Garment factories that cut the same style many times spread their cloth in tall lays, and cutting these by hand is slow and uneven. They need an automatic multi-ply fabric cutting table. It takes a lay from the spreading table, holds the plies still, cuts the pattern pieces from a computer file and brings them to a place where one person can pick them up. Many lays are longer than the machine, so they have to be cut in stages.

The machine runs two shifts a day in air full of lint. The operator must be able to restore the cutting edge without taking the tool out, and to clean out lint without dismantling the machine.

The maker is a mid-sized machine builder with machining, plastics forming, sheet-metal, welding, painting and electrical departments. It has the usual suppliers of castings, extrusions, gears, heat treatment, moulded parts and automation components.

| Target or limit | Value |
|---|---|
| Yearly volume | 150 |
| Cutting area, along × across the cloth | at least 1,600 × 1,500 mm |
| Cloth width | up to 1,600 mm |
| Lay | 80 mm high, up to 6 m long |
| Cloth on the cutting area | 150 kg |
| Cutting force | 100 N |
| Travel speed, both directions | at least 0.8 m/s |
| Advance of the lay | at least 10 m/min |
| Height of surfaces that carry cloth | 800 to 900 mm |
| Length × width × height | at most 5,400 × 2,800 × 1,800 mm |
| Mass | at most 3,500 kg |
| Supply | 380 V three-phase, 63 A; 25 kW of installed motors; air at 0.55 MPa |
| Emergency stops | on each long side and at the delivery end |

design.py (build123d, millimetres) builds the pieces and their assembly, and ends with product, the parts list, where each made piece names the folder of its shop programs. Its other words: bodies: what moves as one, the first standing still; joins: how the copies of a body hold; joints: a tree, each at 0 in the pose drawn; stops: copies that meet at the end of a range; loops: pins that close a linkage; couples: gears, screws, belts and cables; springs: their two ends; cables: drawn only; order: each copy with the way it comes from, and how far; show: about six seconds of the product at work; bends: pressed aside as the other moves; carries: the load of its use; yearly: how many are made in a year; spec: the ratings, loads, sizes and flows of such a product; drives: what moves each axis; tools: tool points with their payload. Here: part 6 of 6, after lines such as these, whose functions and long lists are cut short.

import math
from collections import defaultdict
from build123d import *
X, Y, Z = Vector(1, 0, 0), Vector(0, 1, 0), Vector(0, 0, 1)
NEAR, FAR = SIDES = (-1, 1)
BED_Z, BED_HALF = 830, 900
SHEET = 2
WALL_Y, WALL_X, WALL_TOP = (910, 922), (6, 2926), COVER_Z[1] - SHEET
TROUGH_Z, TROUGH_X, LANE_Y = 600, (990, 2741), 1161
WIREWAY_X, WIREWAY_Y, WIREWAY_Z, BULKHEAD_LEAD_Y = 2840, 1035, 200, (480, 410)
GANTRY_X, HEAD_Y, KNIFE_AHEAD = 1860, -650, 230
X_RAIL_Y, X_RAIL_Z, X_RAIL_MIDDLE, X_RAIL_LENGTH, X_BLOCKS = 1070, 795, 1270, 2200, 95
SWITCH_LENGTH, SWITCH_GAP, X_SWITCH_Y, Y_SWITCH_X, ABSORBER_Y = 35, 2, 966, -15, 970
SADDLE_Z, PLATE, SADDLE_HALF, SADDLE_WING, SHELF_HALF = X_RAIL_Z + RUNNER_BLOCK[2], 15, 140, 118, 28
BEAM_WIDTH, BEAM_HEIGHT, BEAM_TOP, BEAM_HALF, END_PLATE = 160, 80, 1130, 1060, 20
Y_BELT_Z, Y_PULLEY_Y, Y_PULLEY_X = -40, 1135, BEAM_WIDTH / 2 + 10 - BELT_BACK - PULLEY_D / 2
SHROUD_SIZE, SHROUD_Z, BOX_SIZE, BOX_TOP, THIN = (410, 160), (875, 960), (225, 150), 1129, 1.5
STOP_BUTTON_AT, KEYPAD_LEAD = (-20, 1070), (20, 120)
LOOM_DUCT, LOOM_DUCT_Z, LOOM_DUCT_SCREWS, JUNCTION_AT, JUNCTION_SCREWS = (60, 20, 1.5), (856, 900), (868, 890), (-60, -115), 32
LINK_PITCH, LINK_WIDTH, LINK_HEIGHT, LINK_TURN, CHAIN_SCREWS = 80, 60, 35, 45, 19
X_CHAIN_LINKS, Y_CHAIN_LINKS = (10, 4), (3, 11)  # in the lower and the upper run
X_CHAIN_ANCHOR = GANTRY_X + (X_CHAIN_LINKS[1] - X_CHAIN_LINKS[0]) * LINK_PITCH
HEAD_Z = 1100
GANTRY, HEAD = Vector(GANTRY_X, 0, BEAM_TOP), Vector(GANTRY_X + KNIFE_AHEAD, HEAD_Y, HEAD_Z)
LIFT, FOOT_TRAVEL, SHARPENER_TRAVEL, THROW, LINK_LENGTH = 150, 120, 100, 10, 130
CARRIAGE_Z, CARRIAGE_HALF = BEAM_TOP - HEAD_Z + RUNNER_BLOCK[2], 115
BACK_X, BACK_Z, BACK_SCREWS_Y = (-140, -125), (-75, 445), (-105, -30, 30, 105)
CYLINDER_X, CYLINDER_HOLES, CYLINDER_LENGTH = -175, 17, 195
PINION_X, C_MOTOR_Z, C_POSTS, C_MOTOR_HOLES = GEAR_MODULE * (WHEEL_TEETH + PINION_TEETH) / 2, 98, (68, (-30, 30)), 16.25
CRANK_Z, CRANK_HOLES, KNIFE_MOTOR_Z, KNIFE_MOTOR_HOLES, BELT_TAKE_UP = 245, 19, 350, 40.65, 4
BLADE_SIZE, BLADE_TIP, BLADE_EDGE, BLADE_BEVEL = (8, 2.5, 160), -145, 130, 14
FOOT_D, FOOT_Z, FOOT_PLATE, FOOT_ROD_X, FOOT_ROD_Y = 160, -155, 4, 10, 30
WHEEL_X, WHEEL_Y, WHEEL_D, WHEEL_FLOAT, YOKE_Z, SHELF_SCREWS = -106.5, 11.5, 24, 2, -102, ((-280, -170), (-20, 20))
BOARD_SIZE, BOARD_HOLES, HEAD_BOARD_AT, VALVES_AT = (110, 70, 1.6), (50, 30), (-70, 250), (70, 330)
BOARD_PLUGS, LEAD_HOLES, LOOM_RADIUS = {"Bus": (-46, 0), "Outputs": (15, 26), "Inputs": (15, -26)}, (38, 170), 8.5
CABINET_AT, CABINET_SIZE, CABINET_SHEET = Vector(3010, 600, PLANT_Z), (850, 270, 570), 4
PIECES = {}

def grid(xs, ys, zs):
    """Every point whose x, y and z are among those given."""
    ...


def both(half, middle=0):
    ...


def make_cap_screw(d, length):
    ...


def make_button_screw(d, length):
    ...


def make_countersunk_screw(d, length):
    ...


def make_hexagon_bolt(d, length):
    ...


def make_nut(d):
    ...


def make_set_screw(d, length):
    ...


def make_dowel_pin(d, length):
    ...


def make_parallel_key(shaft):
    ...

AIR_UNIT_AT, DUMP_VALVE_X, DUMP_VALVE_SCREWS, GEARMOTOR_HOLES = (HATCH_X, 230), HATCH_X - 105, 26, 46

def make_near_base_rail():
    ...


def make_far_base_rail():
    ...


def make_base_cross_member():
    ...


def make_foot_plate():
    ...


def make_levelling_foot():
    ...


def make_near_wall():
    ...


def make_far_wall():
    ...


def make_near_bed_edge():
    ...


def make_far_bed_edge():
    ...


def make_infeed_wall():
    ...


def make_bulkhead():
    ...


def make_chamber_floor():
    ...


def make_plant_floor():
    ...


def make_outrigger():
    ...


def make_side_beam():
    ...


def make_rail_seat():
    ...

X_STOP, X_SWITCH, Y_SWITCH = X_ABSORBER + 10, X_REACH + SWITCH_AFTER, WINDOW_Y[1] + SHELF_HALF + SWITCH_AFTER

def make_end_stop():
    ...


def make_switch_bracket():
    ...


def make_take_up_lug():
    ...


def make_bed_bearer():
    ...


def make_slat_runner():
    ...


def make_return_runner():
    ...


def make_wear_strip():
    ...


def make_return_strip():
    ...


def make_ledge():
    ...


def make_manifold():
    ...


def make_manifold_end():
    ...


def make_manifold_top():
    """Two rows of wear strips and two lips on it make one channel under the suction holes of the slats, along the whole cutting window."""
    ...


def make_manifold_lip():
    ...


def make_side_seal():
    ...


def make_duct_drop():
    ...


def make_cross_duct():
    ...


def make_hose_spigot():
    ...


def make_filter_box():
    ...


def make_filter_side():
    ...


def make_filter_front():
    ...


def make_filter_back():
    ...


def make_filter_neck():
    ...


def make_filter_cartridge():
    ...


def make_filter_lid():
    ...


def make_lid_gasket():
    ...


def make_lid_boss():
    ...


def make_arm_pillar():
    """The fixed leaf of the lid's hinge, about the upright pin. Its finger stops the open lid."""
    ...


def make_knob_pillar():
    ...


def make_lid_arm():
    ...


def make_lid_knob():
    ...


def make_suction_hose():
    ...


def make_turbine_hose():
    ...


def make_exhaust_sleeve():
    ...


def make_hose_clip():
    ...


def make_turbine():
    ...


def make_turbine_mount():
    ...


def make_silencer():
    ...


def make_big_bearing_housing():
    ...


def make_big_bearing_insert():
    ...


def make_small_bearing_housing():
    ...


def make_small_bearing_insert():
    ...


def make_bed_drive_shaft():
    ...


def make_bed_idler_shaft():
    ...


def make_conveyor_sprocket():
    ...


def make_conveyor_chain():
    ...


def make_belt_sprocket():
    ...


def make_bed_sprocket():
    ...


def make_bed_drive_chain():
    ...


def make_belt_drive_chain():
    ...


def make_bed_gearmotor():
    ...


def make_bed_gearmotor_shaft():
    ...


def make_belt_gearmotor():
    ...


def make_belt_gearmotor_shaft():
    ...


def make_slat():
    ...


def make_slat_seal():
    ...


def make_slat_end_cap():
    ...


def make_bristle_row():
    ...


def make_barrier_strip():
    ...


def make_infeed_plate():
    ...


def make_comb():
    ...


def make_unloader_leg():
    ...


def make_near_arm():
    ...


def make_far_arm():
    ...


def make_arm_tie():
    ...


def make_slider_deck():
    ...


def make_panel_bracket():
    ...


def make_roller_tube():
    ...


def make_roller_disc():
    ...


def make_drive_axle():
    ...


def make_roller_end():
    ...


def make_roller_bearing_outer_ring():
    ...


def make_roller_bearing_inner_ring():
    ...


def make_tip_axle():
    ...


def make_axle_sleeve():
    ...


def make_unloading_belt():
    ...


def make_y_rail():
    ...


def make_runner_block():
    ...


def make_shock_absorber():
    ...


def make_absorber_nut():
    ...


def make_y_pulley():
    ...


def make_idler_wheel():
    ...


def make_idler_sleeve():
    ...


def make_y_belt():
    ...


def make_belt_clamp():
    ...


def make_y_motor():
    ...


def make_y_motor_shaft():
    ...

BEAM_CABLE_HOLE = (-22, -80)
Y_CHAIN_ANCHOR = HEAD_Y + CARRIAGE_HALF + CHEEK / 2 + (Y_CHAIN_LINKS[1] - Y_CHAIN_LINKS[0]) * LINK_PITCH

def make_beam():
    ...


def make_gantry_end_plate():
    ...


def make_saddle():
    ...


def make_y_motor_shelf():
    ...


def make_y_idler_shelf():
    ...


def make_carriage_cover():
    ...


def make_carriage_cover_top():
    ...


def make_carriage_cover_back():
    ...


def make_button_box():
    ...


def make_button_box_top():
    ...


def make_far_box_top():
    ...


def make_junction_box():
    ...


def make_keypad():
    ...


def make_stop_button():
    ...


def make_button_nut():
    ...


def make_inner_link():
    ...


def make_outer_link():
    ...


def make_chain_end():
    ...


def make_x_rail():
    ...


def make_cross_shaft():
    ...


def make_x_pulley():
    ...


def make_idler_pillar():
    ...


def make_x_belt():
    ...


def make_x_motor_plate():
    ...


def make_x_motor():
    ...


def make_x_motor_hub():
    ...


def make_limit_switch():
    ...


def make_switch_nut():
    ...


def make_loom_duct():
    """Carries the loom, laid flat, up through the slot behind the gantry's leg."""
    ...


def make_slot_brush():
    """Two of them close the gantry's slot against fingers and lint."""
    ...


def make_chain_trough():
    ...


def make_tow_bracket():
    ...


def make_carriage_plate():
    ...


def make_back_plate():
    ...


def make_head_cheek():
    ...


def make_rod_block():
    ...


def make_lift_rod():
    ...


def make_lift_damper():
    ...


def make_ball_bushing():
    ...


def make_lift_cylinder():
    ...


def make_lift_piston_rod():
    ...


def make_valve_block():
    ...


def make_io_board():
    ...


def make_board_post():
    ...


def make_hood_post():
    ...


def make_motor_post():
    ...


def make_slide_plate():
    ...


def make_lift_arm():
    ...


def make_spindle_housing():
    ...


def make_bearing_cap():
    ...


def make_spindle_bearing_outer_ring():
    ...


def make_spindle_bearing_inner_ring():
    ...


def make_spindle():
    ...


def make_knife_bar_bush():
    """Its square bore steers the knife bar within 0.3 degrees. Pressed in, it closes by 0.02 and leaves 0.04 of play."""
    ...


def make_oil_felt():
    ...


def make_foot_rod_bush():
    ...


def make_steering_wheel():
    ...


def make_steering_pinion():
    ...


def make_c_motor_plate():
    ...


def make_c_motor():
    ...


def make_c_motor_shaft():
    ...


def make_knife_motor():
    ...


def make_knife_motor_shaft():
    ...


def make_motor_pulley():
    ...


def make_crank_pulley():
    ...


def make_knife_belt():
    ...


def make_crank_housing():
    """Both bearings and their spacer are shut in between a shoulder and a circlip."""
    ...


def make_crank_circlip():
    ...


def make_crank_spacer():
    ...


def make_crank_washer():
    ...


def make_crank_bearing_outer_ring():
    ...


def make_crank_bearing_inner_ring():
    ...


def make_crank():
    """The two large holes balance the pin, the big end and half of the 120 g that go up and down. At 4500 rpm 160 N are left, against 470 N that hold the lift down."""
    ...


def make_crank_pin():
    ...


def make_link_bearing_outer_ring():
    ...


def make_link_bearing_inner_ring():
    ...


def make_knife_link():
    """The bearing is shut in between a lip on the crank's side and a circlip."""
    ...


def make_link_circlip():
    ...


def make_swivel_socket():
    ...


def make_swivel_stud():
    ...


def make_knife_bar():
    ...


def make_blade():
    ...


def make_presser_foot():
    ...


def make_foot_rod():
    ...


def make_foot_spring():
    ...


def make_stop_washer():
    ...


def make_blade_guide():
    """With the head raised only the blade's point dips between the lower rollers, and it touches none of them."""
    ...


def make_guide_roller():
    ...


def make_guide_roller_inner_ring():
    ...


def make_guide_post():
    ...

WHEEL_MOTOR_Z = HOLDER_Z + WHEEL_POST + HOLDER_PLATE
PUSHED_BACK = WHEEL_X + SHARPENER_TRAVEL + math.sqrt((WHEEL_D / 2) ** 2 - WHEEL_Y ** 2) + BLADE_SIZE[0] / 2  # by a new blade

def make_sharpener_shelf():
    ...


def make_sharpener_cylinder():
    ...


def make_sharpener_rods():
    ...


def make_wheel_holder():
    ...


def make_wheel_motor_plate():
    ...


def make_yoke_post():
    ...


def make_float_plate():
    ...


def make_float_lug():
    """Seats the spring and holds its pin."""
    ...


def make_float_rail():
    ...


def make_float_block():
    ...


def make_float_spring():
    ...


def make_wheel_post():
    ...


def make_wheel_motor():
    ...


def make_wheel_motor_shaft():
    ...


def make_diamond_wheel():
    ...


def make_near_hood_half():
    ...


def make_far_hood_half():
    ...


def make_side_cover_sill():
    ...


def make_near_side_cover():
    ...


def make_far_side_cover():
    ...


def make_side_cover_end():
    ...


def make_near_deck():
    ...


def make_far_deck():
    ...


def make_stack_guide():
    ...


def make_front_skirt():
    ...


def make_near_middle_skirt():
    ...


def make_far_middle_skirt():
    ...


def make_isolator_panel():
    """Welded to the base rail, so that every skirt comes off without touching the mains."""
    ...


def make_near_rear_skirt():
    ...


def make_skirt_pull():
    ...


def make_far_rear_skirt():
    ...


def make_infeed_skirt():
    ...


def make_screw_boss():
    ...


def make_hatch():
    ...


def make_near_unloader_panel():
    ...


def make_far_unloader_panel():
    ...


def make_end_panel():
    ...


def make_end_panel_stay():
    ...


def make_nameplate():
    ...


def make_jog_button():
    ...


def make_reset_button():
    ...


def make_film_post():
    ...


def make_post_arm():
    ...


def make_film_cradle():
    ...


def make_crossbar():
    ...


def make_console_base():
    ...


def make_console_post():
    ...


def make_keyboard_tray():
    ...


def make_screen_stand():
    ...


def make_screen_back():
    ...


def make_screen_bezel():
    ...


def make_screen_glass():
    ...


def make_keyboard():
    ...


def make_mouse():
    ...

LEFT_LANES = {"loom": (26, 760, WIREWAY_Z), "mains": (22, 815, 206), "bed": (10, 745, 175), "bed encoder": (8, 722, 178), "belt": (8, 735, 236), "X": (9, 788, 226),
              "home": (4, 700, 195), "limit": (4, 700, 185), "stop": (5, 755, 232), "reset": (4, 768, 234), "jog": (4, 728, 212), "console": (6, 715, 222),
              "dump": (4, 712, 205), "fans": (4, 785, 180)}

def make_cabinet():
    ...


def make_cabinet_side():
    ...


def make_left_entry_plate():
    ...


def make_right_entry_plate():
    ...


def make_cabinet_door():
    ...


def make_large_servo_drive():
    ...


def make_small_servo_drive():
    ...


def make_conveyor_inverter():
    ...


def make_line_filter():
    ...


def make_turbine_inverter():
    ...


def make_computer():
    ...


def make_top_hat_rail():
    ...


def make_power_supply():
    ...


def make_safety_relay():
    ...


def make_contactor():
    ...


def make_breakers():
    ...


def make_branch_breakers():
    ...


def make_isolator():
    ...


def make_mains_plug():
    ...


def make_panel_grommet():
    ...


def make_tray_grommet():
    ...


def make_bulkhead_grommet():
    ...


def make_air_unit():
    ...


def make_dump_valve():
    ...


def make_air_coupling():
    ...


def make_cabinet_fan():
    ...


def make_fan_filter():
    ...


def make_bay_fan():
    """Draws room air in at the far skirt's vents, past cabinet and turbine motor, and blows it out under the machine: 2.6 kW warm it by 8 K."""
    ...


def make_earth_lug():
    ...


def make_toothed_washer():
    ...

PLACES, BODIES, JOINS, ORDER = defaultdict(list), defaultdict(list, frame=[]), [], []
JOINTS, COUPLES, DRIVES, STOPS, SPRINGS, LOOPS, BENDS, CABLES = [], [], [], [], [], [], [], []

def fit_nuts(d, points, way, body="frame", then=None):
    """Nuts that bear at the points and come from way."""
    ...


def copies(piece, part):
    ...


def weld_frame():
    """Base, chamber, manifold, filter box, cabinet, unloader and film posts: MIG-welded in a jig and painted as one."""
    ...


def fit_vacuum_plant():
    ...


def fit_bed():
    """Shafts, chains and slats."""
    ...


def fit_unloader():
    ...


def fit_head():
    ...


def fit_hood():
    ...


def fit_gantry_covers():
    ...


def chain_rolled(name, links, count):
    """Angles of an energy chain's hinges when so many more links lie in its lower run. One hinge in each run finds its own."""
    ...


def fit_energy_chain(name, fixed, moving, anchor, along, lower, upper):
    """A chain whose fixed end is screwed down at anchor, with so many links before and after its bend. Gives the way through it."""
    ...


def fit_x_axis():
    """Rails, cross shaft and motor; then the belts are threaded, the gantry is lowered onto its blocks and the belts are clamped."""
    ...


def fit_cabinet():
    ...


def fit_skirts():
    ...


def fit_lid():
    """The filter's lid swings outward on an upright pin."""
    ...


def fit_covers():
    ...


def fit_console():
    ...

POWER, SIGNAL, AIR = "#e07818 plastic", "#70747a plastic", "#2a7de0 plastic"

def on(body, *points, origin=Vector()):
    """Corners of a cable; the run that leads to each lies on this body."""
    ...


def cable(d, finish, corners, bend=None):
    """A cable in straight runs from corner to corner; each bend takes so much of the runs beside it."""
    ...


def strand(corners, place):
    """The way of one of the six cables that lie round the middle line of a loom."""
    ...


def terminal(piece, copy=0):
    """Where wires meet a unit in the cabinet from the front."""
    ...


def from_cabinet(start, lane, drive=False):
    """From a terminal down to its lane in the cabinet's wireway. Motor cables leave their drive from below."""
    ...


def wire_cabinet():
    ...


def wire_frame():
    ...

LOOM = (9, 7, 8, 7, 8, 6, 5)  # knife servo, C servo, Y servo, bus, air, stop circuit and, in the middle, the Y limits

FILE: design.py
def wire_gantry(x_chain, y_chain):
    """The loom: along the frame, through the X chain, up the duct on the near leg, along the beam and through the Y chain."""
    duct = GANTRY_X - SADDLE_HALF - LOOM_DUCT[0]
    riser, upper = duct + LOOM_DUCT[0] / 2, x_chain[-1][1].Z
    to_duct = (on("frame", (CABINET_AT.X, *LEFT_LANES["loom"][1:]), (WIREWAY_X, *LEFT_LANES["loom"][1:]), (WIREWAY_X, -WIREWAY_Y, WIREWAY_Z),
                  *grid(1060, -WIREWAY_Y, (WIREWAY_Z, 665)), *grid((1060, 1150), -LANE_Y, 665), x_chain[0][1] - X * 170) + x_chain + on("gantry", (riser + 80, -LANE_Y, upper)))
    flat = on("gantry", (riser, -LANE_Y, 828), (riser, -X_RAIL_Y, 828), (riser, -X_RAIL_Y, 930))
    to_gantry = to_duct + flat + on("gantry", (riser + 100, -1160, 925))
    in_beam = on("gantry", (-32, -1145, Y_BELT_Z), (*BEAM_CABLE_HOLE, -50), origin=GANTRY)
    to_head = on("gantry", (*BEAM_CABLE_HOLE, 24), (0, 5, LINK_HEIGHT / 2), origin=GANTRY) + y_chain + on("carriage", y_chain[-1][1] - Y * 115)
    lines = [strand(to_gantry + in_beam + to_head, place) for place in range(6)] + [to_gantry[:]]
    for k, line in enumerate(lines):
        x = duct + LOOM_DUCT[2] + 1 + sum(LOOM[:k]) + LOOM[k] / 2
        line[len(to_duct):len(to_duct) + len(flat)] = [(body, Vector(x, point.Y, point.Z)) for body, point in flat]
    knife, steering, y_motor, bus, air, buttons, limits = lines
    head = lambda body, *points: on(body, *points, origin=HEAD)
    plug = lambda name: Vector(BACK_X[0] - 10 - BOARD_SIZE[2], HEAD_BOARD_AT[0] + BOARD_PLUGS[name][1], HEAD_BOARD_AT[1] + BOARD_PLUGS[name][0])
    bend = 32
    cable(9, POWER, from_cabinet(terminal("Large servo drive", 1), knife[0][1], True) + knife[1:] + head("carriage", (-225, -140, 262), (-70, -140, 268))
          + head("lift", (-70, -140, 345), (77, -140, 345), (77, -62, KNIFE_MOTOR_Z)), bend)
    cable(7, POWER, from_cabinet(terminal("Small servo drive", 1), steering[0][1], True) + steering[1:] + head("carriage", (-245, -151, 262), (-70, -151, 275))
          + head("lift", (-70, -151, 358), (45, -151, 358), (45, -75, 358), (PINION_X, -75, C_MOTOR_Z + 65), (PINION_X, -32, C_MOTOR_Z + 65)), bend)
    cable(8, POWER, from_cabinet(terminal("Small servo drive"), y_motor[0][1], True) + y_motor[1:len(to_gantry) + 1]
          + on("gantry", (-45, -200, -55), (-32, Y_PULLEY_Y, Y_BELT_Z), (-32, Y_PULLEY_Y, -191), (Y_PULLEY_X - 44, Y_PULLEY_Y, -191), origin=GANTRY), bend)
    junction = Vector(JUNCTION_AT[0], -BEAM_HALF - END_PLATE, JUNCTION_AT[1])
    socket = lambda x: on("gantry", junction + (x, -75, 0), junction + (x, -22, 0), origin=GANTRY)
    cable(7, SIGNAL, from_cabinet(terminal("Bus"), bus[0][1]) + bus[1:len(to_gantry)] + socket(0), bend)
    cable(7, SIGNAL, socket(16)[::-1] + bus[len(to_gantry):] + head("carriage", plug("Bus") - X * 75, plug("Bus")), bend)
    cable(5, SIGNAL, from_cabinet(terminal("Inputs") - X * 9, limits[0][1]) + limits[1:] + socket(-16), bend)
    for side in SIDES:
        switch, end = Vector(Y_SWITCH_X, side * Y_SWITCH, HEAD_Z + BACK_Z[0] + SWITCH_GAP + SWITCH_LENGTH - BEAM_TOP), junction + (15 + 4 * side, -14, 14)
        z = 2 * side - 54
        cable(3, SIGNAL, on("gantry", switch, (switch.X, switch.Y, z), (switch.X, end.Y, z), (end.X, end.Y, z - 15), end, origin=GANTRY))
    keypad, end = Vector(-KEYPAD_LEAD[0], -BEAM_HALF - KEYPAD_LEAD[1], BOX_TOP - BEAM_TOP), junction + (-22, -14, 14)
    cable(3, SIGNAL, on("gantry", keypad, keypad - Z * 18, (end.X, keypad.Y, -25), (end.X, end.Y, -25), end, origin=GANTRY))
    outlet, valves = Vector(DUMP_VALVE_X - 18, -WALL_Y[1] - 26, AIR_UNIT_AT[1]), Vector(BACK_X[0], *VALVES_AT)
    cable(8, AIR, on("frame", outlet, outlet - X * 70, (2200, air[3][1].Y, air[3][1].Z)) + air[3:] + head("carriage", valves + (-8, -15, -92), valves + (-8, -15, -52)), bend)
    near, far = (Vector(-side * STOP_BUTTON_AT[0], side * (BEAM_HALF + BOX_SIZE[1] - 25), STOP_BUTTON_AT[1] - BEAM_TOP) for side in SIDES)
    cable(6, SIGNAL, from_cabinet(terminal("Safety relay") + Z * 10, buttons[0][1]) + buttons[1:len(to_gantry)] + on("gantry", near - Z * 60, near - Z * 9.5, origin=GANTRY), bend)
    cable(5, SIGNAL, on("gantry", near - X * 9.5, (-52, near.Y, -50), (-52, far.Y, -50), far - X * 9.5, origin=GANTRY))

    for port, z in ((valves + (-32, -11, -37), CYLINDER_LENGTH - 20), (valves + (-22, -4, -37), 20)):
        level = CARRIAGE_Z + PLATE + z
        cable(4, AIR, head("carriage", port, (CYLINDER_X, port.Y, level), (CYLINDER_X, 34.5, level)))
    lane = BACK_X[1] + 9
    for y, x, z in ((LEAD_HOLES[0] - 3, -155, -91), (LEAD_HOLES[0] + 3, -290, -97)):
        port = valves + (y - 68, 11, -37)
        cable(4, AIR, head("carriage", port, (port.X, port.Y, 200), (port.X, y, LEAD_HOLES[1]), (lane, y, LEAD_HOLES[1]), (lane, y + 7, z), (x, y + 7, z), (x, 27, z)))
    outputs, inputs = plug("Outputs"), plug("Inputs")
    cable(3.5, SIGNAL, head("carriage", outputs + Z * 10, (-210, outputs.Y, outputs.Z + 10), (-210, 59, valves.Z), (valves.X - 42, 59, valves.Z)))
    cable(3, SIGNAL, head("carriage", inputs, (-185, inputs.Y, inputs.Z), (-185, -22.5, 270)))
    for side in SIDES:
        start, y, motor = outputs + Z * (5 * side - 10), 3 * side - LEAD_HOLES[0], Vector(WHEEL_X, side * (WHEEL_Y + 11), WHEEL_MOTOR_Z + 7)
        cable(3, SIGNAL, head("carriage", start, (-175, start.Y, start.Z), (-175, y, LEAD_HOLES[1]), (lane, y, LEAD_HOLES[1]), (lane, y, 60), (-84, side * 36, 30))
              + head("sharpener", motor + Vector(-9, side * 20, 12), motor + Y * side * 12, motor))
    y, z = -LEAD_HOLES[0], LEAD_HOLES[1] - 5
    cable(3, SIGNAL, head("carriage", inputs - Z * 6, (-168, inputs.Y, inputs.Z - 6), (-168, y, z), (lane - 4, y, z), (lane - 4, y, -91), (-200, y, -91), (-200, -27, -91)))


def cutting_show():
    """Each side of the piece is its steps in x and y, of two chain links each, how many there are, and the angle of the knife."""
    sides = ((-1, 0, 6, 0), (0, 1, 3, -90), (1, 1, 3, -135), (1, 0, 3, -180), (0, -1, 6, -270))
    x, y, crank, start = 0, 0, 360, -1.2
    show = [{"move": {"X": start, "Y": start, "Z": -LIFT, "foot": BED_Z + LIFT - HEAD_Z - FOOT_Z, "crank": crank}, "seconds": 0.6}]
    for step_x, step_y, count, heading in sides:
        if heading:
            show.append({"move": {"C": heading}, "seconds": 0.15})
        for _ in range(count):
            x, y, crank = x + step_x, y + step_y, crank + 360
            move = {"X": start + 2 * LINK_PITCH * x, "Y": start + 2 * LINK_PITCH * y, "crank": crank}
            show.append({"move": move | chain_rolled("X chain", X_CHAIN_LINKS, x) | chain_rolled("Y chain", Y_CHAIN_LINKS, y), "seconds": 0.18, "steady": True})
    return show + [{"move": {"Z": 0, "foot": 0, "C": -360}, "seconds": 0.6},
                   {"move": {"sharpener": SHARPENER_TRAVEL - PUSHED_BACK}, "seconds": 0.3},
                   {"move": {"sharpener": SHARPENER_TRAVEL, "wheel float": -PUSHED_BACK}, "seconds": 0.1},
                   {"move": {"crank": crank + 720, "near wheel": 720, "far wheel": 720}, "seconds": 0.4},
                   {"move": {"sharpener": 0, "wheel float": 0, "bed": 45, "belt": 180}, "seconds": 0.8}]


weld_frame()
fit_cabinet()
fit_unloader()
fit_vacuum_plant()
fit_bed()
fit_x_axis()
X_CHAIN = fit_energy_chain("X chain", "frame", "gantry", Vector(X_CHAIN_ANCHOR, -LANE_Y, TROUGH_Z + SHEET), X, *X_CHAIN_LINKS)
fit_nuts(4, grid(X_CHAIN_ANCHOR, both(CHAIN_SCREWS, -LANE_Y), TROUGH_Z), -Z)
fit_head()
Y_CHAIN = fit_energy_chain("Y chain", "gantry", "carriage", GANTRY + Y * Y_CHAIN_ANCHOR, Y, *Y_CHAIN_LINKS)
wire_cabinet()
wire_frame()
wire_gantry(X_CHAIN, Y_CHAIN)
fit_skirts()
fit_lid()
fit_covers()
fit_gantry_covers()
fit_hood()
fit_console()

if __name__ == "__main__":
    assembly = Compound(children=[
        *copies("Near base rail", make_near_base_rail()),  # Near base rail
        *copies("Far base rail", make_far_base_rail()),  # Far base rail
        *copies("Base cross member", make_base_cross_member()),  # Base cross member
        *copies("Foot plate", make_foot_plate()),  # Foot plate
        *copies("Isolator panel", make_isolator_panel()),  # Isolator panel
        *copies("Chamber floor", make_chamber_floor()),  # Chamber floor
        *copies("Plant floor", make_plant_floor()),  # Plant floor
        *copies("Near wall", make_near_wall()),  # Near wall
        *copies("Far wall", make_far_wall()),  # Far wall
        *copies("Bulkhead", make_bulkhead()),  # Bulkhead
        *copies("Return runner", make_return_runner()),  # Return runner
        *copies("Bed bearer", make_bed_bearer()),  # Bed bearer
        *copies("Manifold", make_manifold()),  # Manifold
        *copies("Manifold end", make_manifold_end()),  # Manifold end
        *copies("Manifold top", make_manifold_top()),  # Manifold top
        *copies("Duct drop", make_duct_drop()),  # Duct drop
        *copies("Cross duct", make_cross_duct()),  # Cross duct
        *copies("Slat runner", make_slat_runner()),  # Slat runner
        *copies("Infeed wall", make_infeed_wall()),  # Infeed wall
        *copies("Outrigger", make_outrigger()),  # Outrigger
        *copies("Take-up lug", make_take_up_lug()),  # Take-up lug
        *copies("Side beam", make_side_beam()),  # Side beam
        *copies("Rail seat", make_rail_seat()),  # Rail seat
        *copies("End stop", make_end_stop()),  # End stop
        *copies("Switch bracket", make_switch_bracket()),  # Switch bracket
        *copies("Chain trough", make_chain_trough()),  # Chain trough
        *copies("Near bed edge", make_near_bed_edge()),  # Near bed edge
        *copies("Far bed edge", make_far_bed_edge()),  # Far bed edge
        *copies("Post arm", make_post_arm()),  # Post arm
        *copies("Film post", make_film_post()),  # Film post
        *copies("Film cradle", make_film_cradle()),  # Film cradle
        *copies("Crossbar", make_crossbar()),  # Crossbar
        *copies("Filter box", make_filter_box()),  # Filter box
        *copies("Filter side", make_filter_side()),  # Filter side
        *copies("Filter front", make_filter_front()),  # Filter front
        *copies("Filter back", make_filter_back()),  # Filter back
        *copies("Filter neck", make_filter_neck()),  # Filter neck
        *copies("Hose spigot", make_hose_spigot()),  # Hose spigot
        *copies("Cabinet", make_cabinet()),  # Cabinet
        *copies("Cabinet side", make_cabinet_side()),  # Cabinet side
        *copies("Unloader leg", make_unloader_leg()),  # Unloader leg
        *copies("End panel stay", make_end_panel_stay()),  # End panel stay
        *copies("Slider deck", make_slider_deck()),  # Slider deck
        *copies("Arm tie", make_arm_tie()),  # Arm tie
        *copies("Near arm", make_near_arm()),  # Near arm
        *copies("Panel bracket", make_panel_bracket()),  # Panel bracket
        *copies("Far arm", make_far_arm()),  # Far arm
        *copies("Levelling foot", make_levelling_foot()),  # Levelling foot
        *copies("Bulkhead grommet", make_bulkhead_grommet()),  # Bulkhead grommet
        *copies("Large servo drive", make_large_servo_drive()),  # Large servo drive
        *copies("Small servo drive", make_small_servo_drive()),  # Small servo drive
        *copies("Conveyor inverter", make_conveyor_inverter()),  # Conveyor inverter
        *copies("Line filter", make_line_filter()),  # Line filter
        *copies("Turbine inverter", make_turbine_inverter()),  # Turbine inverter
        *copies("Computer", make_computer()),  # Computer
        *copies("Board post", make_board_post()),  # Board post
        *copies("IO board", make_io_board()),  # IO board
        *copies("Top-hat rail", make_top_hat_rail()),  # Top-hat rail
        *copies("Branch breakers", make_branch_breakers()),  # Branch breakers
        *copies("Power supply", make_power_supply()),  # Power supply
        *copies("Safety relay", make_safety_relay()),  # Safety relay
        *copies("Contactor", make_contactor()),  # Contactor
        *copies("Breakers", make_breakers()),  # Breakers
        *copies("Earth lug", make_earth_lug()),  # Earth lug
        *copies("Toothed washer", make_toothed_washer()),  # Toothed washer
        *copies("Left entry plate", make_left_entry_plate()),  # Left entry plate
        *copies("Right entry plate", make_right_entry_plate()),  # Right entry plate
        *copies("Cabinet fan", make_cabinet_fan()),  # Cabinet fan
        *copies("Fan filter", make_fan_filter()),  # Fan filter
        *copies("Cabinet door", make_cabinet_door()),  # Cabinet door
        *copies("Stop button", make_stop_button()),  # Stop button
        *copies("Button nut", make_button_nut()),  # Button nut
        *copies("Jog button", make_jog_button()),  # Jog button
        *copies("Reset button", make_reset_button()),  # Reset button
        *copies("Drive axle", make_drive_axle()),  # Drive axle
        *copies("Roller disc", make_roller_disc()),  # Roller disc
        *copies("Roller tube", make_roller_tube()),  # Roller tube
        *copies("Small bearing housing", make_small_bearing_housing()),  # Small bearing housing
        *copies("Small bearing insert", make_small_bearing_insert()),  # Small bearing insert
        *copies("Belt gearmotor", make_belt_gearmotor()),  # Belt gearmotor
        *copies("Belt gearmotor shaft", make_belt_gearmotor_shaft()),  # Belt gearmotor shaft
        *copies("Belt sprocket", make_belt_sprocket()),  # Belt sprocket
        *copies("Belt drive chain", make_belt_drive_chain()),  # Belt drive chain
        *copies("Roller end", make_roller_end()),  # Roller end
        *copies("Tip axle", make_tip_axle()),  # Tip axle
        *copies("Roller bearing outer ring", make_roller_bearing_outer_ring()),  # Roller bearing outer ring
        *copies("Roller bearing inner ring", make_roller_bearing_inner_ring()),  # Roller bearing inner ring
        *copies("Axle sleeve", make_axle_sleeve()),  # Axle sleeve
        *copies("Unloading belt", make_unloading_belt()),  # Unloading belt
        *copies("Air unit", make_air_unit()),  # Air unit
        *copies("Dump valve", make_dump_valve()),  # Dump valve
        *copies("Turbine mount", make_turbine_mount()),  # Turbine mount
        *copies("Turbine", make_turbine()),  # Turbine
        *copies("Silencer", make_silencer()),  # Silencer
        *copies("Bay fan", make_bay_fan()),  # Bay fan
        *copies("Filter cartridge", make_filter_cartridge()),  # Filter cartridge
        *copies("Suction hose", make_suction_hose()),  # Suction hose
        *copies("Hose clip", make_hose_clip()),  # Hose clip
        *copies("Turbine hose", make_turbine_hose()),  # Turbine hose
        *copies("Exhaust sleeve", make_exhaust_sleeve()),  # Exhaust sleeve
        *copies("Wear strip", make_wear_strip()),  # Wear strip
        *copies("Manifold lip", make_manifold_lip()),  # Manifold lip
        *copies("Conveyor sprocket", make_conveyor_sprocket()),  # Conveyor sprocket
        *copies("Bed idler shaft", make_bed_idler_shaft()),  # Bed idler shaft
        *copies("Big bearing housing", make_big_bearing_housing()),  # Big bearing housing
        *copies("Big bearing insert", make_big_bearing_insert()),  # Big bearing insert
        *copies("Bed drive shaft", make_bed_drive_shaft()),  # Bed drive shaft
        *copies("Bed gearmotor", make_bed_gearmotor()),  # Bed gearmotor
        *copies("Bed gearmotor shaft", make_bed_gearmotor_shaft()),  # Bed gearmotor shaft
        *copies("Bed sprocket", make_bed_sprocket()),  # Bed sprocket
        *copies("Bed drive chain", make_bed_drive_chain()),  # Bed drive chain
        *copies("Conveyor chain", make_conveyor_chain()),  # Conveyor chain
        *copies("Slat", make_slat()),  # Slat
        *copies("Slat seal", make_slat_seal()),  # Slat seal
        *copies("Slat end cap", make_slat_end_cap()),  # Slat end cap
        *copies("Bristle row", make_bristle_row()),  # Bristle row
        *copies("Barrier strip", make_barrier_strip()),  # Barrier strip
        *copies("Side seal", make_side_seal()),  # Side seal
        *copies("Return strip", make_return_strip()),  # Return strip
        *copies("Ledge", make_ledge()),  # Ledge
        *copies("Shock absorber", make_shock_absorber()),  # Shock absorber
        *copies("Absorber nut", make_absorber_nut()),  # Absorber nut
        *copies("Limit switch", make_limit_switch()),  # Limit switch
        *copies("Switch nut", make_switch_nut()),  # Switch nut
        *copies("X rail", make_x_rail()),  # X rail
        *copies("Runner block", make_runner_block()),  # Runner block
        *copies("Cross shaft", make_cross_shaft()),  # Cross shaft
        *copies("X pulley", make_x_pulley()),  # X pulley
        *copies("Idler pillar", make_idler_pillar()),  # Idler pillar
        *copies("Idler sleeve", make_idler_sleeve()),  # Idler sleeve
        *copies("Idler wheel", make_idler_wheel()),  # Idler wheel
        *copies("X motor plate", make_x_motor_plate()),  # X motor plate
        *copies("X motor", make_x_motor()),  # X motor
        *copies("X motor hub", make_x_motor_hub()),  # X motor hub
        *copies("Belt clamp", make_belt_clamp()),  # Belt clamp

        *copies("X belt", make_x_belt()),  # X belt
        *copies("Beam", make_beam()),  # Beam
        *copies("Gantry end plate", make_gantry_end_plate()),  # Gantry end plate
        *copies("Y idler shelf", make_y_idler_shelf()),  # Y idler shelf
        *copies("Y motor shelf", make_y_motor_shelf()),  # Y motor shelf
        *copies("Y rail", make_y_rail()),  # Y rail
        *copies("Junction box", make_junction_box()),  # Junction box
        *copies("Loom duct", make_loom_duct()),  # Loom duct
        *copies("Y motor", make_y_motor()),  # Y motor
        *copies("Y motor shaft", make_y_motor_shaft()),  # Y motor shaft
        *copies("Y pulley", make_y_pulley()),  # Y pulley
        *copies("Y belt", make_y_belt()),  # Y belt
        *copies("Saddle", make_saddle()),  # Saddle
        *copies("Tow bracket", make_tow_bracket()),  # Tow bracket
        *copies("Chain end", make_chain_end()),  # Chain end
        *copies("Inner link", make_inner_link()),  # Inner link
        *copies("Outer link", make_outer_link()),  # Outer link
        *copies("Slide plate", make_slide_plate()),  # Slide plate
        *copies("Ball bushing", make_ball_bushing()),  # Ball bushing
        *copies("Crank housing", make_crank_housing()),  # Crank housing
        *copies("Crank bearing outer ring", make_crank_bearing_outer_ring()),  # Crank bearing outer ring
        *copies("Crank bearing inner ring", make_crank_bearing_inner_ring()),  # Crank bearing inner ring
        *copies("Crank spacer", make_crank_spacer()),  # Crank spacer
        *copies("Crank circlip", make_crank_circlip()),  # Crank circlip
        *copies("Crank", make_crank()),  # Crank
        *copies("Crank pin", make_crank_pin()),  # Crank pin
        *copies("Crank washer", make_crank_washer()),  # Crank washer
        *copies("Crank pulley", make_crank_pulley()),  # Crank pulley
        *copies("Spindle housing", make_spindle_housing()),  # Spindle housing
        *copies("Spindle bearing outer ring", make_spindle_bearing_outer_ring()),  # Spindle bearing outer ring
        *copies("Spindle bearing inner ring", make_spindle_bearing_inner_ring()),  # Spindle bearing inner ring
        *copies("Bearing cap", make_bearing_cap()),  # Bearing cap
        *copies("Spindle", make_spindle()),  # Spindle
        *copies("Knife bar bush", make_knife_bar_bush()),  # Knife bar bush
        *copies("Foot rod bush", make_foot_rod_bush()),  # Foot rod bush
        *copies("Steering wheel", make_steering_wheel()),  # Steering wheel
        *copies("Oil felt", make_oil_felt()),  # Oil felt
        *copies("Motor post", make_motor_post()),  # Motor post
        *copies("C motor plate", make_c_motor_plate()),  # C motor plate
        *copies("C motor", make_c_motor()),  # C motor
        *copies("C motor shaft", make_c_motor_shaft()),  # C motor shaft
        *copies("Steering pinion", make_steering_pinion()),  # Steering pinion
        *copies("Guide post", make_guide_post()),  # Guide post
        *copies("Blade guide", make_blade_guide()),  # Blade guide
        *copies("Guide roller", make_guide_roller()),  # Guide roller
        *copies("Guide roller inner ring", make_guide_roller_inner_ring()),  # Guide roller inner ring
        *copies("Presser foot", make_presser_foot()),  # Presser foot
        *copies("Foot rod", make_foot_rod()),  # Foot rod
        *copies("Foot spring", make_foot_spring()),  # Foot spring
        *copies("Stop washer", make_stop_washer()),  # Stop washer
        *copies("Knife bar", make_knife_bar()),  # Knife bar
        *copies("Swivel stud", make_swivel_stud()),  # Swivel stud
        *copies("Swivel socket", make_swivel_socket()),  # Swivel socket
        *copies("Knife link", make_knife_link()),  # Knife link
        *copies("Link bearing outer ring", make_link_bearing_outer_ring()),  # Link bearing outer ring
        *copies("Link bearing inner ring", make_link_bearing_inner_ring()),  # Link bearing inner ring
        *copies("Link circlip", make_link_circlip()),  # Link circlip
        *copies("Blade", make_blade()),  # Blade
        *copies("Knife motor", make_knife_motor()),  # Knife motor
        *copies("Knife motor shaft", make_knife_motor_shaft()),  # Knife motor shaft
        *copies("Motor pulley", make_motor_pulley()),  # Motor pulley
        *copies("Knife belt", make_knife_belt()),  # Knife belt
        *copies("Lift rod", make_lift_rod()),  # Lift rod
        *copies("Lift damper", make_lift_damper()),  # Lift damper
        *copies("Rod block", make_rod_block()),  # Rod block
        *copies("Back plate", make_back_plate()),  # Back plate
        *copies("Carriage plate", make_carriage_plate()),  # Carriage plate
        *copies("Lift cylinder", make_lift_cylinder()),  # Lift cylinder
        *copies("Lift piston rod", make_lift_piston_rod()),  # Lift piston rod
        *copies("Lift arm", make_lift_arm()),  # Lift arm
        *copies("Head cheek", make_head_cheek()),  # Head cheek
        *copies("Hood post", make_hood_post()),  # Hood post
        *copies("Sharpener shelf", make_sharpener_shelf()),  # Sharpener shelf
        *copies("Sharpener cylinder", make_sharpener_cylinder()),  # Sharpener cylinder
        *copies("Sharpener rods", make_sharpener_rods()),  # Sharpener rods
        *copies("Yoke post", make_yoke_post()),  # Yoke post
        *copies("Wheel holder", make_wheel_holder()),  # Wheel holder
        *copies("Float rail", make_float_rail()),  # Float rail
        *copies("Float block", make_float_block()),  # Float block
        *copies("Float lug", make_float_lug()),  # Float lug
        *copies("Float spring", make_float_spring()),  # Float spring
        *copies("Float plate", make_float_plate()),  # Float plate
        *copies("Diamond wheel", make_diamond_wheel()),  # Diamond wheel
        *copies("Wheel post", make_wheel_post()),  # Wheel post
        *copies("Wheel motor plate", make_wheel_motor_plate()),  # Wheel motor plate
        *copies("Wheel motor", make_wheel_motor()),  # Wheel motor
        *copies("Wheel motor shaft", make_wheel_motor_shaft()),  # Wheel motor shaft
        *copies("Valve block", make_valve_block()),  # Valve block
        *copies("Infeed skirt", make_infeed_skirt()),  # Infeed skirt
        *copies("Front skirt", make_front_skirt()),  # Front skirt
        *copies("Near middle skirt", make_near_middle_skirt()),  # Near middle skirt
        *copies("Screw boss", make_screw_boss()),  # Screw boss
        *copies("Near rear skirt", make_near_rear_skirt()),  # Near rear skirt
        *copies("Arm pillar", make_arm_pillar()),  # Arm pillar
        *copies("Knob pillar", make_knob_pillar()),  # Knob pillar
        *copies("Skirt pull", make_skirt_pull()),  # Skirt pull
        *copies("Far middle skirt", make_far_middle_skirt()),  # Far middle skirt
        *copies("Far rear skirt", make_far_rear_skirt()),  # Far rear skirt
        *copies("Hatch", make_hatch()),  # Hatch
        *copies("Isolator", make_isolator()),  # Isolator
        *copies("Mains plug", make_mains_plug()),  # Mains plug
        *copies("Air coupling", make_air_coupling()),  # Air coupling
        *copies("Filter lid", make_filter_lid()),  # Filter lid
        *copies("Lid boss", make_lid_boss()),  # Lid boss
        *copies("Lid gasket", make_lid_gasket()),  # Lid gasket
        *copies("Lid arm", make_lid_arm()),  # Lid arm
        *copies("Lid knob", make_lid_knob()),  # Lid knob
        *copies("Infeed plate", make_infeed_plate()),  # Infeed plate
        *copies("Comb", make_comb()),  # Comb
        *copies("Near deck", make_near_deck()),  # Near deck
        *copies("Slot brush", make_slot_brush()),  # Slot brush
        *copies("Near side cover", make_near_side_cover()),  # Near side cover
        *copies("Side cover sill", make_side_cover_sill()),  # Side cover sill
        *copies("Side cover end", make_side_cover_end()),  # Side cover end
        *copies("Near unloader panel", make_near_unloader_panel()),  # Near unloader panel
        *copies("Far deck", make_far_deck()),  # Far deck
        *copies("Stack guide", make_stack_guide()),  # Stack guide
        *copies("Far side cover", make_far_side_cover()),  # Far side cover
        *copies("Far unloader panel", make_far_unloader_panel()),  # Far unloader panel
        *copies("End panel", make_end_panel()),  # End panel
        *copies("Nameplate", make_nameplate()),  # Nameplate
        *copies("Carriage cover", make_carriage_cover()),  # Carriage cover
        *copies("Carriage cover top", make_carriage_cover_top()),  # Carriage cover top
        *copies("Carriage cover back", make_carriage_cover_back()),  # Carriage cover back
        *copies("Button box", make_button_box()),  # Button box
        *copies("Button box top", make_button_box_top()),  # Button box top
        *copies("Keypad", make_keypad()),  # Keypad
        *copies("Far box top", make_far_box_top()),  # Far box top
        *copies("Near hood half", make_near_hood_half()),  # Near hood half
        *copies("Far hood half", make_far_hood_half()),  # Far hood half
        *copies("Panel grommet", make_panel_grommet()),  # Panel grommet
        *copies("Console base", make_console_base()),  # Console base
        *copies("Console post", make_console_post()),  # Console post
        *copies("Keyboard tray", make_keyboard_tray()),  # Keyboard tray
        *copies("Tray grommet", make_tray_grommet()),  # Tray grommet
        *copies("Screen stand", make_screen_stand()),  # Screen stand
        *copies("Screen back", make_screen_back()),  # Screen back
        *copies("Screen bezel", make_screen_bezel()),  # Screen bezel
        *copies("Screen glass", make_screen_glass()),  # Screen glass
        *copies("Keyboard", make_keyboard()),  # Keyboard
        *copies("Mouse", make_mouse()),  # Mouse
        *copies("Button screw M4x8", make_button_screw(4, 8)),  # Button screw M4x8
        *copies("Cap screw M3x6", make_cap_screw(3, 6)),  # Cap screw M3x6
        *copies("Cap screw M6x16", make_cap_screw(6, 16)),  # Cap screw M6x16
        *copies("Nut M6", make_nut(6)),  # Nut M6
        *copies("Cap screw M4x12", make_cap_screw(4, 12)),  # Cap screw M4x12
        *copies("Cap screw M4x65", make_cap_screw(4, 65)),  # Cap screw M4x65
        *copies("Cap screw M12x25", make_cap_screw(12, 25)),  # Cap screw M12x25
        *copies("Set screw M6x6", make_set_screw(6, 6)),  # Set screw M6x6
        *copies("Parallel key 8x7x63", make_parallel_key(25)),  # Parallel key 8x7x63
        *copies("Set screw M8x10", make_set_screw(8, 10)),  # Set screw M8x10
        *copies("Nut M10", make_nut(10)),  # Nut M10
        *copies("Hexagon bolt M10x140", make_hexagon_bolt(10, 140)),  # Hexagon bolt M10x140
        *copies("Button screw M5x10", make_button_screw(5, 10)),  # Button screw M5x10
        *copies("Hexagon bolt M10x25", make_hexagon_bolt(10, 25)),  # Hexagon bolt M10x25
        *copies("Cap screw M6x12", make_cap_screw(6, 12)),  # Cap screw M6x12
        *copies("Cap screw M4x10", make_cap_screw(4, 10)),  # Cap screw M4x10
        *copies("Parallel key 12x8x70", make_parallel_key(40)),  # Parallel key 12x8x70
        *copies("Cap screw M12x40", make_cap_screw(12, 40)),  # Cap screw M12x40
        *copies("Nut M12", make_nut(12)),  # Nut M12
        *copies("Hexagon bolt M10x50", make_hexagon_bolt(10, 50)),  # Hexagon bolt M10x50
        *copies("Cap screw M8x12", make_cap_screw(8, 12)),  # Cap screw M8x12
        *copies("Cap screw M4x14", make_cap_screw(4, 14)),  # Cap screw M4x14
        *copies("Cap screw M6x25", make_cap_screw(6, 25)),  # Cap screw M6x25
        *copies("Dowel pin 8x45", make_dowel_pin(8, 45)),  # Dowel pin 8x45
        *copies("Cap screw M12x130", make_cap_screw(12, 130)),  # Cap screw M12x130
        *copies("Cap screw M8x55", make_cap_screw(8, 55)),  # Cap screw M8x55
        *copies("Cap screw M8x25", make_cap_screw(8, 25)),  # Cap screw M8x25
        *copies("Cap screw M8x20", make_cap_screw(8, 20)),  # Cap screw M8x20
        *copies("Cap screw M5x30", make_cap_screw(5, 30)),  # Cap screw M5x30
        *copies("Cap screw M8x40", make_cap_screw(8, 40)),  # Cap screw M8x40
        *copies("Button screw M4x10", make_button_screw(4, 10)),  # Button screw M4x10
        *copies("Cap screw M5x20", make_cap_screw(5, 20)),  # Cap screw M5x20
        *copies("Set screw M5x12", make_set_screw(5, 12)),  # Set screw M5x12
        *copies("Cap screw M12x70", make_cap_screw(12, 70)),  # Cap screw M12x70
        *copies("Cap screw M8x30", make_cap_screw(8, 30)),  # Cap screw M8x30
        *copies("Cap screw M5x14", make_cap_screw(5, 14)),  # Cap screw M5x14
        *copies("Nut M4", make_nut(4)),  # Nut M4
        *copies("Cap screw M6x20", make_cap_screw(6, 20)),  # Cap screw M6x20
        *copies("Cap screw M4x16", make_cap_screw(4, 16)),  # Cap screw M4x16
        *copies("Parallel key 5x5x25", make_parallel_key(15)),  # Parallel key 5x5x25
        *copies("Set screw M5x6", make_set_screw(5, 6)),  # Set screw M5x6
        *copies("Set screw M4x4", make_set_screw(4, 4)),  # Set screw M4x4
        *copies("Dowel pin 4x40", make_dowel_pin(4, 40)),  # Dowel pin 4x40
        *copies("Dowel pin 4x16", make_dowel_pin(4, 16)),  # Dowel pin 4x16
        *copies("Countersunk screw M4x12", make_countersunk_screw(4, 12)),  # Countersunk screw M4x12
        *copies("Cap screw M4x8", make_cap_screw(4, 8)),  # Cap screw M4x8
        *copies("Nut M8", make_nut(8)),  # Nut M8
        *copies("Cap screw M4x30", make_cap_screw(4, 30)),  # Cap screw M4x30
        *copies("Dowel pin 3x16", make_dowel_pin(3, 16)),  # Dowel pin 3x16
        *copies("Dowel pin 3x10", make_dowel_pin(3, 10)),  # Dowel pin 3x10
        *copies("Dowel pin 3x26", make_dowel_pin(3, 26)),  # Dowel pin 3x26
        *copies("Cap screw M3x8", make_cap_screw(3, 8)),  # Cap screw M3x8
        *copies("Cap screw M2x6", make_cap_screw(2, 6)),  # Cap screw M2x6
        *copies("Set screw M3x3", make_set_screw(3, 3)),  # Set screw M3x3
        *copies("Cap screw M5x16", make_cap_screw(5, 16)),  # Cap screw M5x16
        *copies("Cap screw M4x25", make_cap_screw(4, 25)),  # Cap screw M4x25
        *copies("Cap screw M5x12", make_cap_screw(5, 12)),  # Cap screw M5x12
        *copies("Button screw M10x25", make_button_screw(10, 25)),  # Button screw M10x25
        *copies("Dowel pin 5x40", make_dowel_pin(5, 40)),  # Dowel pin 5x40
        *copies("Nut M5", make_nut(5)),  # Nut M5
    ])

product = {
    "name": "Multi-ply CNC fabric cutting table",
    "yearly": 150,
    "pieces": PIECES,
    "bodies": BODIES,
    "joins": JOINS,
    "joints": JOINTS,
    "stops": STOPS,
    "loops": LOOPS,
    "couples": COUPLES,
    "springs": SPRINGS,
    "bends": BENDS,
    "drives": DRIVES,

    "tools": [{"on": "Blade-1", "at": HEAD + Z * BLADE_TIP, "payload_kg": 0}],
    # Supply rails
    #   380 V three-phase, 63 A, of which 55 A at rated load: plug, isolator, main breaker, line filter, contactor, branch breakers.
    #   Both mains cables have five cores of 16 mm2: 27 mm rubber from the plug, 22 mm from the isolator.
    #   Each drive has its own breaker and lead: turbine inverter 50 A, large servo drives 10 A, conveyor inverters and small servo drives 6 A.
    #   220 V from phase to neutral: the small servo drives; ahead of the contactor, on the control breaker, the power supply and the bay fan.
    #   Earth: from the plug to a stud of its own on the cabinet, which is welded to the frame; gantry and head by the earth cores of their motor cables.
    #   24 V, 10 A: power supply, for computer, screen, safety relay, cabinet fans, keypad, sensors and the logic of both IO boards.
    #   Safe 24 V, 2 A: through the safety relay's contacts, for the dump valve and, by a core of the bus cable, for the boards' outputs.
    #   5 V, 0.1 A: a regulator on each IO board, for its microcontroller and RS-485 driver.
    #   Air, 0.55 MPa: coupling, air unit, dump valve, 8 mm tube in the loom, valve block on the head.
    # Drivers and inputs; each servo cable carries power and encoder
    #   X servo 5 A and knife servo 5 A: large drives, 9 mm cables. Y servo 2.8 A and C servo 1.1 A: small drives, 8 and 7 mm cables.
    #   Turbine 35 A: its inverter, 16 mm cable, and 5 mm for its pressure transmitter.
    #   Bed gearmotor 3.6 A and belt gearmotor 2 A: conveyor inverters, 10 and 8 mm cables. Bed encoder: the motion controller, 8 mm cable; the bed moves on by whole slats.
    #   Lift and sharpener valves 0.05 A, wheel motors 0.5 A at most: outputs of the head's IO board. Four reed switches: its inputs. It hangs on the 7 mm bus cable.
    #   Two X limits, two Y limits and the jog button: the five inputs of the cabinet's IO board. The keypad is a node of the bus, at the junction box.
    #   The three stop buttons lie in series on the safety relay. At once it cuts the safe 24 V, which vents the air and stops valves and wheel motors, and has the
    #   drives brake; 0.3 s later it takes their torque off and drops the contactor. The pilot check valve keeps the knife where it is. The reset button re-arms it.
    "cables": CABLES,
    "order": ORDER,
    "show": cutting_show(),
    "carries": [{"on": [f"Bristle row-{k}" for k in range(31, 49)], "newtons": 1500}],  # a lay of cloth 80 high
    "spec": {"grams": 3000000, "size": [4835, 2490, 1610], "volts": 380, "watts": 25000, "mates": [["Screen stand-1", "VESA 100"]],  # mass and size are estimates
             "loads": [{"on": "Blade-1", "newtons": 100, "way": X, "at": HEAD + Z * BLADE_TIP}]},
}
